Back from the protein lab that buys our tubes. They want a single-use centrifugal filter: a removable filter unit standing in a capped microcentrifuge tube, to concentrate protein samples. We expect 500,000 a year. It sells in the middle of the market: thrown away after one spin, but bought for what it recovers.

**What it does**
- Takes up to 0.5 ml and holds back molecules above 30 kDa.
- Finishes in about 15 minutes, leaving 15 to 30 µl however long it spins. It must never run dry.
- The filtrate must stay below the filter's outlets, also at the rotor's angle.
- Volume marks from 20 to 400 µl, true within 5%.

**Where it goes**
- Fixed-angle rotor, 45°, 14,000 g. The wells are 11.0 to 11.6 mm wide and take standard tubes: barrel 10.7 to 10.9 mm at its top, length 39 to 40.6 mm.
- No more than 3 g empty.
- 4 to 40 °C, with watery buffers and sometimes a rinse in 70% ethanol. No glue or metal may touch the sample.

**How people use it**
- They take the concentrate out with a pipette tip about 1 mm wide at its point, or spin the filter upside down into a second, identical tube at 1,000 g.
- Gloved fingers need at least 5 mm of the filter to hold.
- The lid must stay attached to the tube. It closes the filter during the spin, and later the tube alone for storage. It should close with less than 50 N and open with less than 30 N.

It is sold non-sterile and is not reused.

**Design reasoning**

**What the spin does to half a millilitre**

At 14,000 g a small column of water becomes a pressure vessel. With 500 µl in the filter the level stands about 24 mm above the floor. In a 45° well that is 17 mm along the pull, so the floor sees 1,000 × 14,000 × 9.81 × 0.017 = 2.3 MPa.

Weight grows as well. The filter, sample and lid, about 1.85 g, press down the well with 0.00185 × 14,000 × 9.81 × cos 45° = 180 N. The whole filled product, 2.8 g, pulls with 270 N.

**Upright membranes, not a disc**

A flat disc across the bottom is the simplest filter. Inside a 10.9 barrel, after two walls and some play, it is about 8 wide. A 0.7 seal round its edge leaves 34 mm². It also drains to the last drop unless something stops it.

Two membranes standing up the sides give more. Each is 4.7 × 13.2 × 0.2. Inside a 0.7 seal, 3.3 × 11.8 works, so the pair offers 78 mm². I buy a 30 kDa polyethersulfone membrane, which stands water, buffers and 70% ethanol.

The membranes lean 3°, so the chamber narrows from 4.0 wide at their top to 2.4 just above the floor. That keeps the last drops in a small pocket that a 1 mm tip can reach.

**A dead stop made by hole height**

Filtrate runs down four grooves behind each membrane and leaves by four 0.6 holes. Their lower edge is 4.9 above the filter's foot, and the pocket's floor is at 1.4. Liquid below the holes has no way out, so the sample cannot run dry. Upright, the pocket keeps 3.5 × 14 mm² less its dished floor, about 45 µl. Tilted 45°, I estimate 23 µl with a panel facing outward.

**Building a chamber round its membranes**

A one-piece filter body would need a sealing die inside a slot a few millimetres wide. I split the chamber into two identical panels instead, so each membrane is sealed on an open, flat bed. The same hot die melts a rim of the panel over the cut edge, which keeps sample out of the porous backing without glue.

The panels are then welded face to face, a rib on one edge filling a groove in the twin. On its own the seam has a wall of 0.85, and the mean tension is 2.3 × 5.8 / (2 × 0.85) = 7.8 MPa before bending. So I mould a jacket round the pair. Where it covers the seam the wall becomes 1.55 and the mean falls to 4.3 MPa. The jacket also supplies the neck, the collar and the foot.

Panels and jacket are clear medical polystyrene, a styrene-butadiene copolymer: the level must be visible, and one resin throughout lets them fuse.

**A seat that works both ways up**

Hanging the filter on the tube's rim needs a collar wider than the bore, and then it cannot go in upside down. I let it stand on twelve ribs inside the tube, 23.1 below the rim. The foot is 8.9 wide and the collar 9.3, in a bore of 9.45 at the seat, so either end comes down on the same ribs.

The foot covers 13.1 mm² of rib, or 14 MPa at 180 N. Pushed fully to one side, the least-covered rib bears on 0.76 mm²; its share of 15 N makes 20 MPa, against a yield near 30 for polypropylene and about 23 at 40 °C.

**One lid, two heights**

The lid's disc sits 8.6 higher on the filter than on the bare tube. A strap with a single stiff link has one length and cannot serve both. Two links of about 6, between three living hinges 0.35 thick, open out for the high position, still bent by about 57° in the middle, and fold into a loop for the low one.

The lid carries two plugs, one on top of the other. The small one widens to 7.65 at its nose, passes the 7.5 collar and snaps into a 7.56 recess. The large one has a 9.7 bead for the 9.6 tube. A vent 0.4 wide runs down the small plug on the strap's side, because air must replace the sample as it drains. With the strap toward the rotor's centre the vent stays dry. It ends short of the large bead's sealing line, so the stored tube is still closed.

**Tools for half a million a year**

Every piece but the membrane is injection moulded.
- Tube, strap and lid are one shot of medical polypropylene, which makes the hinges possible. The tube fills from its tip so that no weld line lies in a hinge. The barrel has 0.2° of draft and a wall of 0.6.
- The panels are pulled square to the seam, with the holes along the pull.
- The jacket is moulded over the welded pair on a core pin. The steel shuts off on the panels' backs, where windows keep the drain holes open.

The membranes are the only bought part, die cut by their supplier.

**Order of assembly**

1. Seal a membrane into each panel and inspect the track.
2. Pair the panels, membranes inward, and weld them ultrasonically.
3. Mould the jacket round them and draw the pin.
4. Test by air pressure decay, then print the figures beside the moulded marks.
5. Drop the filter into its tube and bag it with the lid open.

**Check against the brief**

- Sample of 0.5 ml: met, about 580 µl below the closed plug when upright. At 45° the sample reaches the plug's outer side but stays below the collar's rim.
- 30 kDa: set by the bought membrane; retention to be tested.
- 15 minutes: to be tested. It asks 480 µl through 78 mm².
- 15 to 30 µl left: met by estimate, 23 µl with a panel outward, 26 edge-on and 17 on the diagonal. With the membranes and their drain holes 0.3 lower it would be 19, 23 and 14, a miss on the diagonal. The 0.3 adds 0.3 × 14 = 4 µl, or about 3 where part of the floor is dry. It does not run dry. A swing-out rotor would leave 45. The 17 has only 2 µl to spare on an estimate, so what is left must be weighed after a spin in all three positions.
- Filtrate below the outlets: met by estimate, 680 µl of room at 45°. Only about 460 fits below the foot, so a full sample's filtrate wets it.
- Marks within 5%: placed by calculation; to be tested with weighed volumes.
- Barrel and length: met, 10.8 under the flange and 40.4 long. Draft narrows the barrel to 10.6 at the cone. With the bead in place the barrel swells to 10.9 at most.
- Mass: met, 2.3 g.
- 14,000 g: missed until the flange is thicker, and the smallest margin here. The barrel bears 270 / 19.2 = 14 MPa. Hung by its flange alone at 40 °C, the tube might let the flange roll at 230 to 320 N, so at full speed I count on the well's wall and floor to share the load. Each lot needs a spin test. That is too little for a tube that could drop and spill in the rotor: before release the flange must be thickened until it alone holds the 270 N at 40 °C with margin. Its resistance grows at most with the square of its thickness, so 1.5 times the load, 405 N, takes at least 1.2 × √(405 / 230) = 1.6. But the large plug's bead seals 1.6 below the rim, and a flange reaching that far stiffens the bore there and drives the 37 N to close toward the limit of 50. Flange, bead and the strap's links have to be worked out together. Nor is the filter shown to hold its 2.3 MPa: the seam's 4.3 MPa leaves out bending, and the panels' 1.5 walls stand bare in the windows. Bending in both has to be worked out against the copolymer's strength at 40 °C before release.
- 4 to 40 °C, buffers and ethanol: materials chosen for them; soak to be tested. The filter cannot be autoclaved.
- No glue or metal: met.
- Pipette tip: met for a 1 mm point; the pocket is 2.4 wide just above its floor, which is about 1.4 flat between its rounded corners.
- Upside-down spin: it fits, with 0.15 of play at the collar; recovery to be tested.
- Grip: met, 6.4 above the rim.
- Attached lid, both positions: met when seated; the links total 12.1 for a span of 10.7. On the way into the filter the small plug must enter tilted, strap side first, which is to be tested.
- Lid forces: to be tested. I estimate 19 to 37 N to close and 6 to 20 N to open. Both plugs need their diameters held to about 0.03, and the user must hold the collar when opening, or the filter comes up with the lid.
- Price: not costed.

Capped, the filter stands 11.0 above the well. The brief gives no height under the rotor's lid, so that must be tried, and with the thickened flange: whatever it gains on its underside lifts the tube by as much. The model doesn't have the thicker flange yet.

design.py (build123d, millimetres) builds the pieces and their assembly, and ends with product, the parts list, where each made piece names the folder of its shop programs. Its other words: bodies: what moves as one, the first standing still; joins: how the copies of a body hold; joints: a tree, each at 0 in the pose drawn; holds_by: the pair that keeps a setting, or hand, or load; flexible: thin and springy; stops: copies that meet at the end of a range; order: each copy with the way it comes from, and how far; show: about six seconds of the product at work; stands: false if it is held, hung or bolted down; set: formed after fitting; comes_out: pulls right out; tube: a soft hose that may be pinched shut; bends: pressed aside as the other moves; in_place: wound, tied or threaded where it sits; limbs: a latch, tab or flap that bends as part of its piece; carries: the load of its use; yearly: how many are made in a year; spec: the ratings, loads, sizes and flows of such a product.

FILE: design.py
"""0.5 ml centrifugal ultrafilter: a two-membrane insert in a tube with a tethered cap."""
from math import radians, sqrt, tan

from build123d import *


# Tube: barrel and length are those of a standard 2 ml tube, for the 11.0 well of a rotor
TUBE_L, BARREL_D, BARREL_DRAFT, FLANGE_D, FLANGE_T = 40.4, 10.8, 0.2, 12.5, 1.2
CONE_H, CONE_R, TIP_D, TIP_T, TIP_R = 7, 3, 4, 0.9, 0.7
DIMPLE_D, DIMPLE_H = 1.6, 0.1  # round the gate
BORE_D, FLOOR_D = 9.6, 3.1  # down to the seat the bore runs parallel to the barrel, and takes the collar either way up
LEAD_IN, FLARE = 1, 0.2  # bell mouth of tube and collar
RIBS, RIB_W, SEAT_Z = 12, 1.2, 17.3
RIB_TIP_D = 6.8  # reaches a millimetre under the insert's foot
EDGE_R, BLEND, DRAFT = 0.3, 0.5, 1

# Strap and cap
STRAP_W = 4
STRAP_T, STRAP_DROP = 0.8, 1.2
HINGE_T, HINGE_R, HINGE_PITCH = 0.35, 3.5, 6
CAP_X, CAP_T, TAB_REACH, TAB_R = 27, 1.2, 10, 3
STEP_H, BEAD_R, PLUG_H, PLUG_BORE, NOSE_R, ROOT_R = 2.2, 0.6, 2.3, 6.3, 0.5, 0.2
STEP_D, BEAD_D = 9.4, 9.7
PLUG_D, NOSE_D = 7.45, 7.65
VENT_W, VENT_DEPTH = 0.4, 0.1  # lets air in as the sample drains; on the strap's side, which faces the rotor's centre and stays dry

# Jacket; the insert's heights count from its foot
INSERT_L, COLLAR_D, COLLAR_H, COLLAR_BORE = 29.5, 9.3, 4.8, 7.5
RECESS_D = 7.56  # ring recess that the small plug's nose snaps into
NECK_D, NECK_BORE, SLEEVE_Z = 8.9, 5.8, 17.5
STRIP_W, FOOT_H = 6, 1.4
FOOT_T = 0.6  # under the panels
TICKS = (3.2, 8, 13.2, 18.1, 22)
TICK_L, TICK_GAP, TICK_W, TICK_DEPTH = 1.4, 0.9, 0.2, 0.1

# Panel and membrane
LEAN, SLOT_W, POCKET_Z, DISH_H = 3, 2.2, 1.4, 0.8
PANEL_D, PANEL_TOP, PANEL_WALL = 7.5, 19.5, 1.5  # the wall is what remains behind the grooves
KEY_D, KEY_W, KEY_FLANGE = 7.7, 7, 0.8  # round head with two flats under its flange, which keys into the jacket
TONGUE_W, TONGUE_TIP, TONGUE_H, TONGUE_R = 0.4, 0.3, 0.15, 1.5  # the seam's rib as welded, filling its twin's groove
MEMBRANE_W, MEMBRANE_L, MEMBRANE_T, MEMBRANE_R, MEMBRANE_Z = 4.7, 13.2, 0.2, 0.6, 4.2
LIP_W, LIP_T, LIP_BEVEL = 0.3, 0.15, 15  # the sealing die melts a rim of the panel over the membrane's cut edge
GROOVES, GROOVE_PITCH, GROOVE_W, GROOVE_DEPTH, GROOVE_DRAFT = 4, 0.9, 0.5, 0.25, 6
DRAIN_D, SEAL_W = 0.6, 0.7  # drain holes, whose lower edge sets the dead stop, and the heat-sealed track round them

# Worked out
SLOPE, TAPER = tan(radians(LEAN)), tan(radians(DRAFT))
STRAP_Z = TUBE_L - FLANGE_T
CAP_Z = STRAP_Z - STRAP_DROP
NARROWING = (STRAP_Z - CONE_H) * tan(radians(BARREL_DRAFT))
HINGES = [(CAP_X / 2 - HINGE_PITCH, STRAP_Z), (CAP_X / 2, CAP_Z), (CAP_X / 2 + HINGE_PITCH, CAP_Z)]
UNDERSIDE = [HINGES[0], (CAP_X / 2 - HINGE_T, CAP_Z)]  # the strap's slope ends just short of the middle hinge
FACE = Plane((SLOT_W / 2, 0, 0), x_dir=(0, 1, 0), z_dir=(1, 0, -SLOPE))  # the panel's inner face; z points outward
SKIN = FACE.offset(LIP_T).shift_origin(FACE.from_local_coords((0, MEMBRANE_Z + MEMBRANE_L / 2, LIP_T)))  # at the membrane's middle
BED = SKIN.offset(MEMBRANE_T)
DRAIN_Z = MEMBRANE_Z + SEAL_W + DRAIN_D / 2
SIDES = [Rot(0, 0, 0), Rot(0, 0, 180)]
ON_BASE = (Align.CENTER, Align.CENTER, Align.MIN)


def make_hollow():
    """The room inside both plugs, down to the cap's disc."""
    with BuildPart() as hollow:
        with BuildSketch(Plane.XY.offset(CAP_T + STEP_H + PLUG_H)):
            Circle(PLUG_BORE / 2)
        extrude(amount=-STEP_H - PLUG_H, taper=DRAFT)
        fillet(hollow.edges().group_by(Axis.Z)[0], BLEND)
    return hollow.part


def make_cap():
    """The cap of the tube's moulding, lying on its outer face."""
    top, tab = CAP_T + STEP_H, Vector(TAB_REACH - TAB_R, 0)
    lean = (FLANGE_D / 2 - TAB_R) / tab.X
    way = Vector(lean, sqrt(1 - lean**2))
    a, b = way * FLANGE_D / 2, tab + way * TAB_R
    with BuildPart() as cap:
        # Disc and thumb tab
        with BuildSketch():
            Circle(FLANGE_D / 2)
            with Locations(tab):
                Circle(TAB_R)
            Polygon((a.X, -a.Y), (b.X, -b.Y), (b.X, b.Y), (a.X, a.Y), align=None)
        extrude(amount=CAP_T)
        fillet(cap.edges().group_by(Axis.Z)[-1], EDGE_R)
        # Large plug with its bead, for the tube, and small plug, for the insert
        with BuildSketch(Plane.XZ):
            with BuildLine():
                Polyline((0, top + PLUG_H), (0, CAP_T), (STEP_D / 2, CAP_T), (STEP_D / 2, top - BEAD_R), (BEAD_D / 2 - BEAD_R, top),
                         (PLUG_D / 2, top), (NOSE_D / 2, top + PLUG_H - NOSE_R))
                RadiusArc((NOSE_D / 2, top + PLUG_H - NOSE_R), (NOSE_D / 2 - NOSE_R, top + PLUG_H), -NOSE_R)
                Line((NOSE_D / 2 - NOSE_R, top + PLUG_H), (0, top + PLUG_H))
            make_face()
            with Locations((BEAD_D / 2 - BEAD_R, top - BEAD_R)):
                Circle(BEAD_R)
        revolve()
        for root in (-STEP_D / 2, 0, CAP_T), (-PLUG_D / 2, 0, top):
            fillet(min(cap.edges(), key=lambda edge: edge.distance_to(root)), ROOT_R)
        add(make_hollow(), mode=Mode.SUBTRACT)
        # Vent: down the small plug and across the step, ending above the bead's sealing line
        with Locations((VENT_DEPTH - PLUG_D / 2, 0, top - VENT_DEPTH)):
            Box(STEP_H, VENT_W, 2 * PLUG_H, align=(Align.MAX, Align.CENTER, Align.MIN), mode=Mode.SUBTRACT)
    return cap.part


def make_bore():
    """The room inside the tube: bell mouth, barrel and cone, less the ribs that seat the insert."""
    r = BORE_D / 2
    seat_r = r - (STRAP_Z - SEAT_Z) * tan(radians(BARREL_DRAFT))
    with BuildPart() as bore:
        with BuildSketch(Plane.XZ) as section:
            with BuildLine():
                Polyline((r + FLARE, TUBE_L), (0, TUBE_L), (0, TIP_T), (FLOOR_D / 2, TIP_T),
                         (seat_r - (SEAT_Z - CONE_H) * TAPER / 2, CONE_H + EDGE_R), (seat_r, SEAT_Z), (r, TUBE_L - LEAD_IN))
                TangentArc((r, TUBE_L - LEAD_IN), (r + FLARE, TUBE_L), tangent=(0, 1))
            make_face()
            fillet(section.vertices().group_by(Axis.Y)[0].sort_by(Axis.X)[-1], EDGE_R)
        revolve()
        with BuildSketch(Plane.XY.offset(SEAT_Z)):
            with PolarLocations(RIB_TIP_D / 2 + RIB_W, RIBS, start_angle=180 / RIBS):
                SlotOverall(2 * RIB_W, RIB_W)
        extrude(amount=-SEAT_Z, taper=-DRAFT / 2, mode=Mode.SUBTRACT)
    return bore.part


def make_tube():
    with BuildPart() as tube:
        with BuildSketch(Plane.XZ) as section:
            corners = [((TIP_D / 2, 0), TIP_R), ((BARREL_D / 2 - NARROWING, CONE_H), CONE_R), ((BARREL_D / 2, STRAP_Z), EDGE_R),
                       ((FLANGE_D / 2, TUBE_L), EDGE_R)]
            Polygon((0, DIMPLE_H), (DIMPLE_D / 2 - DIMPLE_H, DIMPLE_H), (DIMPLE_D / 2, 0), *[at for at, _ in corners[:3]],
                    (FLANGE_D / 2, STRAP_Z), (FLANGE_D / 2, TUBE_L), (0, TUBE_L), align=None)
            for at, radius in corners:
                fillet(section.vertices().sort_by_distance(at)[0], radius)
        revolve()
        # Strap: two stiff pads between three living hinges
        under = [(BARREL_D / 2, STRAP_Z), *UNDERSIDE, (CAP_X - BARREL_D / 2, CAP_Z)]
        with BuildSketch(Plane.XZ):
            Polygon(*under, *[(x, z + STRAP_T) for x, z in reversed(under)], align=None)
            with Locations(*[(x, z + HINGE_T + HINGE_R) for x, z in HINGES]):
                Circle(HINGE_R, mode=Mode.SUBTRACT)
        extrude(amount=STRAP_W / 2, both=True)
        with Locations((CAP_X, 0, CAP_Z)):
            add(make_cap())
        add(make_bore(), mode=Mode.SUBTRACT)
    return tube.part


def make_chamber():
    """The sample's room between the panels: a round bore flattened to a V, with a dished pocket for the concentrate."""
    r, ledge = NECK_BORE / 2, MEMBRANE_Z + MEMBRANE_L + EDGE_R
    with BuildPart() as chamber:
        with BuildSketch(Plane.XZ) as section:
            with BuildLine():
                TangentArc((0, POCKET_Z), (r, POCKET_Z + DISH_H), tangent=(1, 0))
                Polyline((r, POCKET_Z + DISH_H), (r, PANEL_TOP), (0, PANEL_TOP), (0, POCKET_Z))
            make_face()
            fillet(section.vertices().sort_by_distance((r, POCKET_Z + DISH_H))[0], DISH_H)
        revolve()
        with BuildSketch(Plane.XZ):
            Polygon((SLOT_W / 2, 0), (PANEL_D / 2, 0), (PANEL_D / 2, PANEL_TOP), (SLOT_W / 2 + ledge * SLOPE, ledge), align=None)
            mirror(about=Plane.YZ)
        extrude(amount=NECK_BORE, both=True, mode=Mode.SUBTRACT)
        flats = chamber.faces().filter_by(GeomType.PLANE).sort_by(SortBy.AREA)[-2:]
        fillet(flats.edges().filter_by(GeomType.LINE, reverse=True), BLEND)
    return chamber.part


def make_cartridge():
    """The outside of the two paired panels: oval, so that their backs fill the jacket's windows, and round in its sleeve."""
    with BuildPart() as cartridge:
        with BuildSketch(Plane.XY.offset(FOOT_T)):
            Ellipse(NECK_D / 2, PANEL_D / 2)
        extrude(amount=SLEEVE_Z - FOOT_T)
        fillet(cartridge.edges().group_by(Axis.Z)[0], DISH_H)
        for side in SIDES:
            split(bisect_by=Plane(side * BED.offset(GROOVE_DEPTH + PANEL_WALL).location), keep=Keep.BOTTOM)
        with BuildSketch(Plane.XY.offset(SLEEVE_Z)):
            Circle(KEY_D / 2)
            Rectangle(KEY_W, NECK_D, mode=Mode.INTERSECT)
        extrude(amount=PANEL_TOP - SLEEVE_Z)
        with BuildSketch(Plane.XY.offset(PANEL_TOP)):
            Circle(KEY_D / 2)
        extrude(amount=-KEY_FLANGE)
    return cartridge.part


def make_tongue(root, tip, height):
    """A rib along the middle of the seam, from under the pocket up one edge."""
    y, z = (PANEL_D + NECK_BORE) / 4, (FOOT_T + POCKET_Z) / 2
    with BuildPart() as tongue:
        with BuildLine():
            FilletPolyline((0, 0, z), (0, y, z), (0, y, PANEL_TOP), radius=TONGUE_R)
        with BuildSketch(Plane.XZ):
            Polygon((0, z - root / 2), (0, z + root / 2), (-height, z + tip / 2), (-height, z - tip / 2), align=None)
        sweep()
    return tongue.part


def make_panel():
    with BuildPart() as panel:
        add(make_cartridge())
        add(make_chamber(), mode=Mode.SUBTRACT)
        split(bisect_by=Plane.YZ)
        # Bed for the membrane, under the lip that embeds its edge
        with Locations(SKIN):
            add(make_membrane(), mode=Mode.SUBTRACT)
        with BuildSketch(SKIN):
            RectangleRounded(MEMBRANE_W - 2 * LIP_W, MEMBRANE_L - 2 * LIP_W, MEMBRANE_R - LIP_W)
        extrude(amount=-SLOT_W / 2, taper=-LIP_BEVEL, mode=Mode.SUBTRACT)
        # Grooves and drain holes
        with BuildSketch(BED):
            with GridLocations(GROOVE_PITCH, 0, GROOVES, 1):
                SlotOverall(MEMBRANE_L - 2 * SEAL_W - DRAIN_D / 2, GROOVE_W, rotation=90)
        extrude(amount=GROOVE_DEPTH, taper=GROOVE_DRAFT, mode=Mode.SUBTRACT)
        with BuildSketch(Plane.YZ.offset(SLOT_W / 2 + DRAIN_Z * SLOPE + LIP_T)):
            with Locations((0, DRAIN_Z)), GridLocations(GROOVE_PITCH, 0, GROOVES, 1):
                Circle(DRAIN_D / 2)
        extrude(amount=2 * PANEL_WALL, taper=DRAFT, mode=Mode.SUBTRACT)
        # Seam: a rib down one edge and a groove down the other, so that two copies weld with no void between them
        tongue = make_tongue(TONGUE_W, TONGUE_TIP, TONGUE_H)
        add(tongue)
        add(SIDES[1] * tongue, mode=Mode.SUBTRACT)
    return panel.part


def make_membrane():
    with BuildPart() as membrane:
        with BuildSketch():
            RectangleRounded(MEMBRANE_W, MEMBRANE_L, MEMBRANE_R)
        extrude(amount=MEMBRANE_T)
    return membrane.part


def make_mouth():
    """The room in the jacket above the panels: neck bore, funnel, ring recess and bell mouth."""
    r, step, land, nose = COLLAR_BORE / 2, INSERT_L - COLLAR_H, INSERT_L - LEAD_IN, INSERT_L - PLUG_H + NOSE_R
    with BuildPart() as mouth:
        with BuildSketch(Plane.XZ) as section:
            with BuildLine():
                Polyline((r + FLARE, INSERT_L), (0, INSERT_L), (0, PANEL_TOP), (NECK_BORE / 2, PANEL_TOP),
                         (NECK_BORE / 2 + (step - PANEL_TOP) * TAPER, step - EDGE_R), (r - PLUG_H * TAPER, step + EDGE_R),
                         (r, nose - 2 * BLEND), (RECESS_D / 2, nose - EDGE_R), (RECESS_D / 2, nose + EDGE_R), (r, land))
                TangentArc((r, land), (r + FLARE, INSERT_L), tangent=(0, 1))
            make_face()
            fillet(section.vertices().filter_by_position(Axis.Y, step - BLEND, step + BLEND), BLEND)
        revolve()
    return mouth.part


def make_jacket():
    r, step = NECK_D / 2, INSERT_L - COLLAR_H
    with BuildPart() as jacket:
        with BuildSketch(Plane.XZ) as section:
            Polygon((0, 0), (r, 0), (r, step - BLEND), (COLLAR_D / 2, step), (COLLAR_D / 2, INSERT_L), (0, INSERT_L), align=None)
            fillet(section.vertices().group_by(Axis.Y)[-1].sort_by(Axis.X)[-1], EDGE_R / 2)
        revolve()
        # Windows over the panels leave two tapering strips and a round foot that sheds the filtrate
        with BuildSketch(Plane.XZ):
            Polygon((COLLAR_D / 2, FOOT_H), (COLLAR_D / 2, SLEEVE_Z), (STRIP_W / 2, SLEEVE_Z),
                    (STRIP_W / 2 - (SLEEVE_Z - FOOT_H) * SLOPE, FOOT_H + EDGE_R), align=None)
            mirror(about=Plane.YZ)
        extrude(amount=NECK_D, both=True, mode=Mode.SUBTRACT)
        add(make_cartridge(), mode=Mode.SUBTRACT)
        add(make_mouth(), mode=Mode.SUBTRACT)
        x0, x1 = TICK_GAP / 2, TICK_GAP / 2 + TICK_L
        with BuildSketch(*[Plane.XY.offset(z) for z in TICKS]):
            Polygon((x0, -NECK_D), (x1, -NECK_D), (x1, -sqrt(r**2 - x1**2)), (x0, TICK_DEPTH - r), align=None)
            mirror(about=Plane.YZ)
        extrude(amount=TICK_W / 2, both=True, mode=Mode.SUBTRACT)
    return jacket.part


if __name__ == "__main__":
    tube, jacket, panel, membrane = make_tube(), make_jacket(), make_panel(), make_membrane()
    seat = Location((0, 0, SEAT_Z))
    assembly = Compound(children=[
        Location() * tube,  # Tube-1
        seat * jacket,  # Jacket-1
        *[seat * side * panel for side in SIDES],  # Panel
        *[seat * side * Location(SKIN) * membrane for side in SIDES],  # Membrane
    ])

LIFT, TOP = 26, SEAT_Z + INSERT_L
SHUT_GAP = 0.04  # the large plug's face lands on the collar's rim; the fold ends this far short of it
# From the flange outward the three hinges turn 73, 46 and 61 degrees to cap the insert, and 24, 149 and 7 to cap the bare tube.
FOLD = [CAP_X / 2, 0, (CAP_Z + CAP_T + STEP_H + TOP + SHUT_GAP) / 2]
COLLAR, RIM = [0, -COLLAR_D / 2, TOP - COLLAR_H / 2], [0, -FLANGE_D / 2, TUBE_L - FLANGE_T / 2]
THUMB, TAB = [CAP_X, 0, CAP_Z], [CAP_X + TAB_REACH - 1, 0, CAP_Z + CAP_T]
DRAIN = [SLOT_W / 2 + PANEL_WALL, GROOVE_PITCH / 2, SEAT_Z + DRAIN_Z]
INSERT = ["Jacket-1", "Panel-1", "Panel-2", "Membrane-1", "Membrane-2"]

product = {
    "name": "0.5 ml centrifugal ultrafilter, 30 kDa PES",
    "yearly": 500000,
    "pieces": {
        "Tube": {"folder": "tube", "material": "PP medical", "finish": "clear", "flexible": True},
        "Jacket": {"folder": "jacket", "material": "PS medical", "finish": "clear"},
        "Panel": {"folder": "panel", "material": "PS medical", "finish": "clear", "set": True},
        "Membrane": {"bought": f"PES ultrafiltration membrane 30 kDa, {MEMBRANE_W} x {MEMBRANE_L} x {MEMBRANE_T}",
                     "material": "PES", "finish": "white plastic", "grams": 0.005},
    },
    "bodies": {"tube": ["Tube-1"], "insert": INSERT},
    "joins": [["Membrane-1", "Panel-1", "weld"], ["Membrane-2", "Panel-2", "weld"],  # heat sealed, round the edge only
              ["Panel-1", "Membrane-1", "stake"], ["Panel-2", "Membrane-2", "stake"],  # the lip, formed hot by the same die
              ["Panel-1", "Panel-2", "weld"],  # ultrasonic, down both edges and under the pocket, before the jacket is moulded
              ["Jacket-1", "Panel-1", "overmould"], ["Jacket-1", "Panel-2", "overmould"]],
    "joints": [{"name": "lift", "type": "turn-slide", "on": "tube", "moves": "insert", "at": [0, 0, SEAT_Z], "axis": [0, 0, 1],
                "range": [0, LIFT], "comes_out": True}],
    "limbs": [{"name": "cap", "of": "Tube-1", "box": [[CAP_X / 2, -FLANGE_D, CAP_Z - 1], [CAP_X + FLANGE_D, FLANGE_D, TOP]],
               "at": FOLD, "axis": [0, -1, 0], "range": [0, 180], "holds_by": ["cap", "Jacket-1"]}],
    "stops": [{"joint": "lift.slide", "at": 0, "between": ["Jacket-1", "Tube-1"]}, {"joint": "cap", "at": 180, "between": ["cap", "Jacket-1"]}],
    "bends": [["cap", "Jacket-1"]],  # the small plug's nose is squeezed through the collar's mouth into its recess
    "order": [{"group": "right", "steps": [{"put": ["Panel-1"]}, {"put": ["Membrane-1"], "from": [-1, 0, 0], "travel": 5}]},
              {"group": "left", "steps": [{"put": ["Panel-2"]}, {"put": ["Membrane-2"], "from": [1, 0, 0], "travel": 5}]},
              {"group": "insert", "steps": [{"put": ["@right"]}, {"put": ["@left"], "from": [-1, 0, 0], "travel": 8},
                                            {"put": ["Jacket-1"], "in_place": "poured"}]},  # injection moulded round the pair
              {"put": ["Tube-1"]}, {"put": ["@insert"], "from": [0, 0, 1], "travel": LIFT}],
    "show": [{"move": {"lift.slide": LIFT, "lift.turn": 90}, "seconds": 1.8}, {"move": {"lift.slide": 0, "lift.turn": 0}, "seconds": 1.8},
             {"move": {"cap": 180}, "seconds": 1.2}, {"move": {"cap": 0}, "seconds": 1.2}],
    "stands": False,
    "carries": [{"on": ["Panel-1", "Panel-2"], "newtons": 180}],  # the full, capped insert along a 45 degree well at 14,000 g
    "spec": {
        "size": [CAP_X + TAB_REACH + FLANGE_D / 2, FLANGE_D, TOP], "grams": 2.3,
        "mates": [["Tube-1", "tube 2"]],
        "wetted": ["Tube-1", *INSERT], "meets": ["water", "ethanol"], "range_c": [4, 40], "rcf": 14000,
        "loads": [{"in": "Panel-1", "bar": 23}],  # the head of 500 microlitres at the pocket's floor, in the same spin
        "flows": [{"of": "water", "in": DRAIN, "out": [0, 0, CONE_H]}],
        "acts": [
            {"act": "seat the insert", "joint": "lift.slide", "from": LIFT, "to": 0, "grip": "Jacket-1", "at": COLLAR, "hold": "Tube-1",
             "by": [["Jacket-1", "Tube-1"]], "curve": [[LIFT, -0.01], [0, -0.01]], "source": "worked"},
            {"act": "turn the scale to the front", "joint": "lift.turn", "from": 90, "to": 0, "grip": "Jacket-1", "at": COLLAR, "hold": "Tube-1",
             "by": [["Jacket-1", "Tube-1"]], "curve": [[90, 0.01], [0, 0.01]], "source": "worked"},
            {"act": "pipette the sample in", "mate": "tip 200", "from": 0, "to": 15, "hold": "Tube-1", "at": [0, 0, TOP],
             "curve": [[0, 0], [15, 0]], "source": "worked"},
            {"act": "snap cap close", "joint": "cap", "from": 0, "to": 180, "grip": "cap", "at": THUMB, "hold": "Tube-1",
             "by": [["cap", "Jacket-1"]], "curve": [[0, 0], [173.5, 0.3], [175, 24], [176, 28], [177, 17], [179, 13], [180, 15]], "source": "worked"},
            {"act": "tube into hole", "mate": "tube 2 hole", "from": STRAP_Z, "to": 0, "grip": "Tube-1", "at": RIM,
             "curve": [[STRAP_Z, -0.02], [0, -0.02]], "source": "worked"},
            {"act": "tube from hole", "mate": "tube 2 hole", "from": 0, "to": STRAP_Z, "grip": "Tube-1", "at": RIM,
             "curve": [[0, 0.02], [STRAP_Z, 0.02]], "source": "worked"},
            {"act": "snap cap open", "joint": "cap", "from": 180, "to": 0, "grip": "cap", "at": TAB, "hold": "Jacket-1",
             "by": [["cap", "Jacket-1"]], "curve": [[180, 9], [179, 10], [177, 17], [175, 3], [173, -0.1], [0, 0]], "source": "worked"},
            {"act": "lift the insert out", "joint": "lift.slide", "from": 0, "to": LIFT, "grip": "Jacket-1", "at": COLLAR, "hold": "Tube-1",
             "by": [["Jacket-1", "Tube-1"]], "curve": [[0, 0.01], [LIFT, 0.01]], "source": "worked"},
            {"act": "invert the insert into a clean tube", "mate": "collection tube", "from": LIFT, "to": 0, "grip": "Jacket-1", "at": COLLAR,
             "curve": [[LIFT, -0.01], [0, -0.01]], "source": "worked"},
            {"act": "snap the large plug into the emptied tube", "mate": "collection tube", "from": 0, "to": STEP_H, "grip": "Tube-1",
             "at": THUMB, "hold": "Tube-1", "curve": [[0, 0], [1, 0], [1.2, 18], [1.5, 28], [1.7, 25], [STEP_H, 24]], "source": "worked"},
            {"act": "thumb the large plug out of the tube", "mate": "collection tube", "from": 0, "to": 4, "grip": "Tube-1",
             "at": TAB, "hold": "Tube-1", "curve": [[0, 10], [1.5, 10], [2.4, 3], [3, 0], [4, 0]], "source": "worked"},
        ],
    },
}
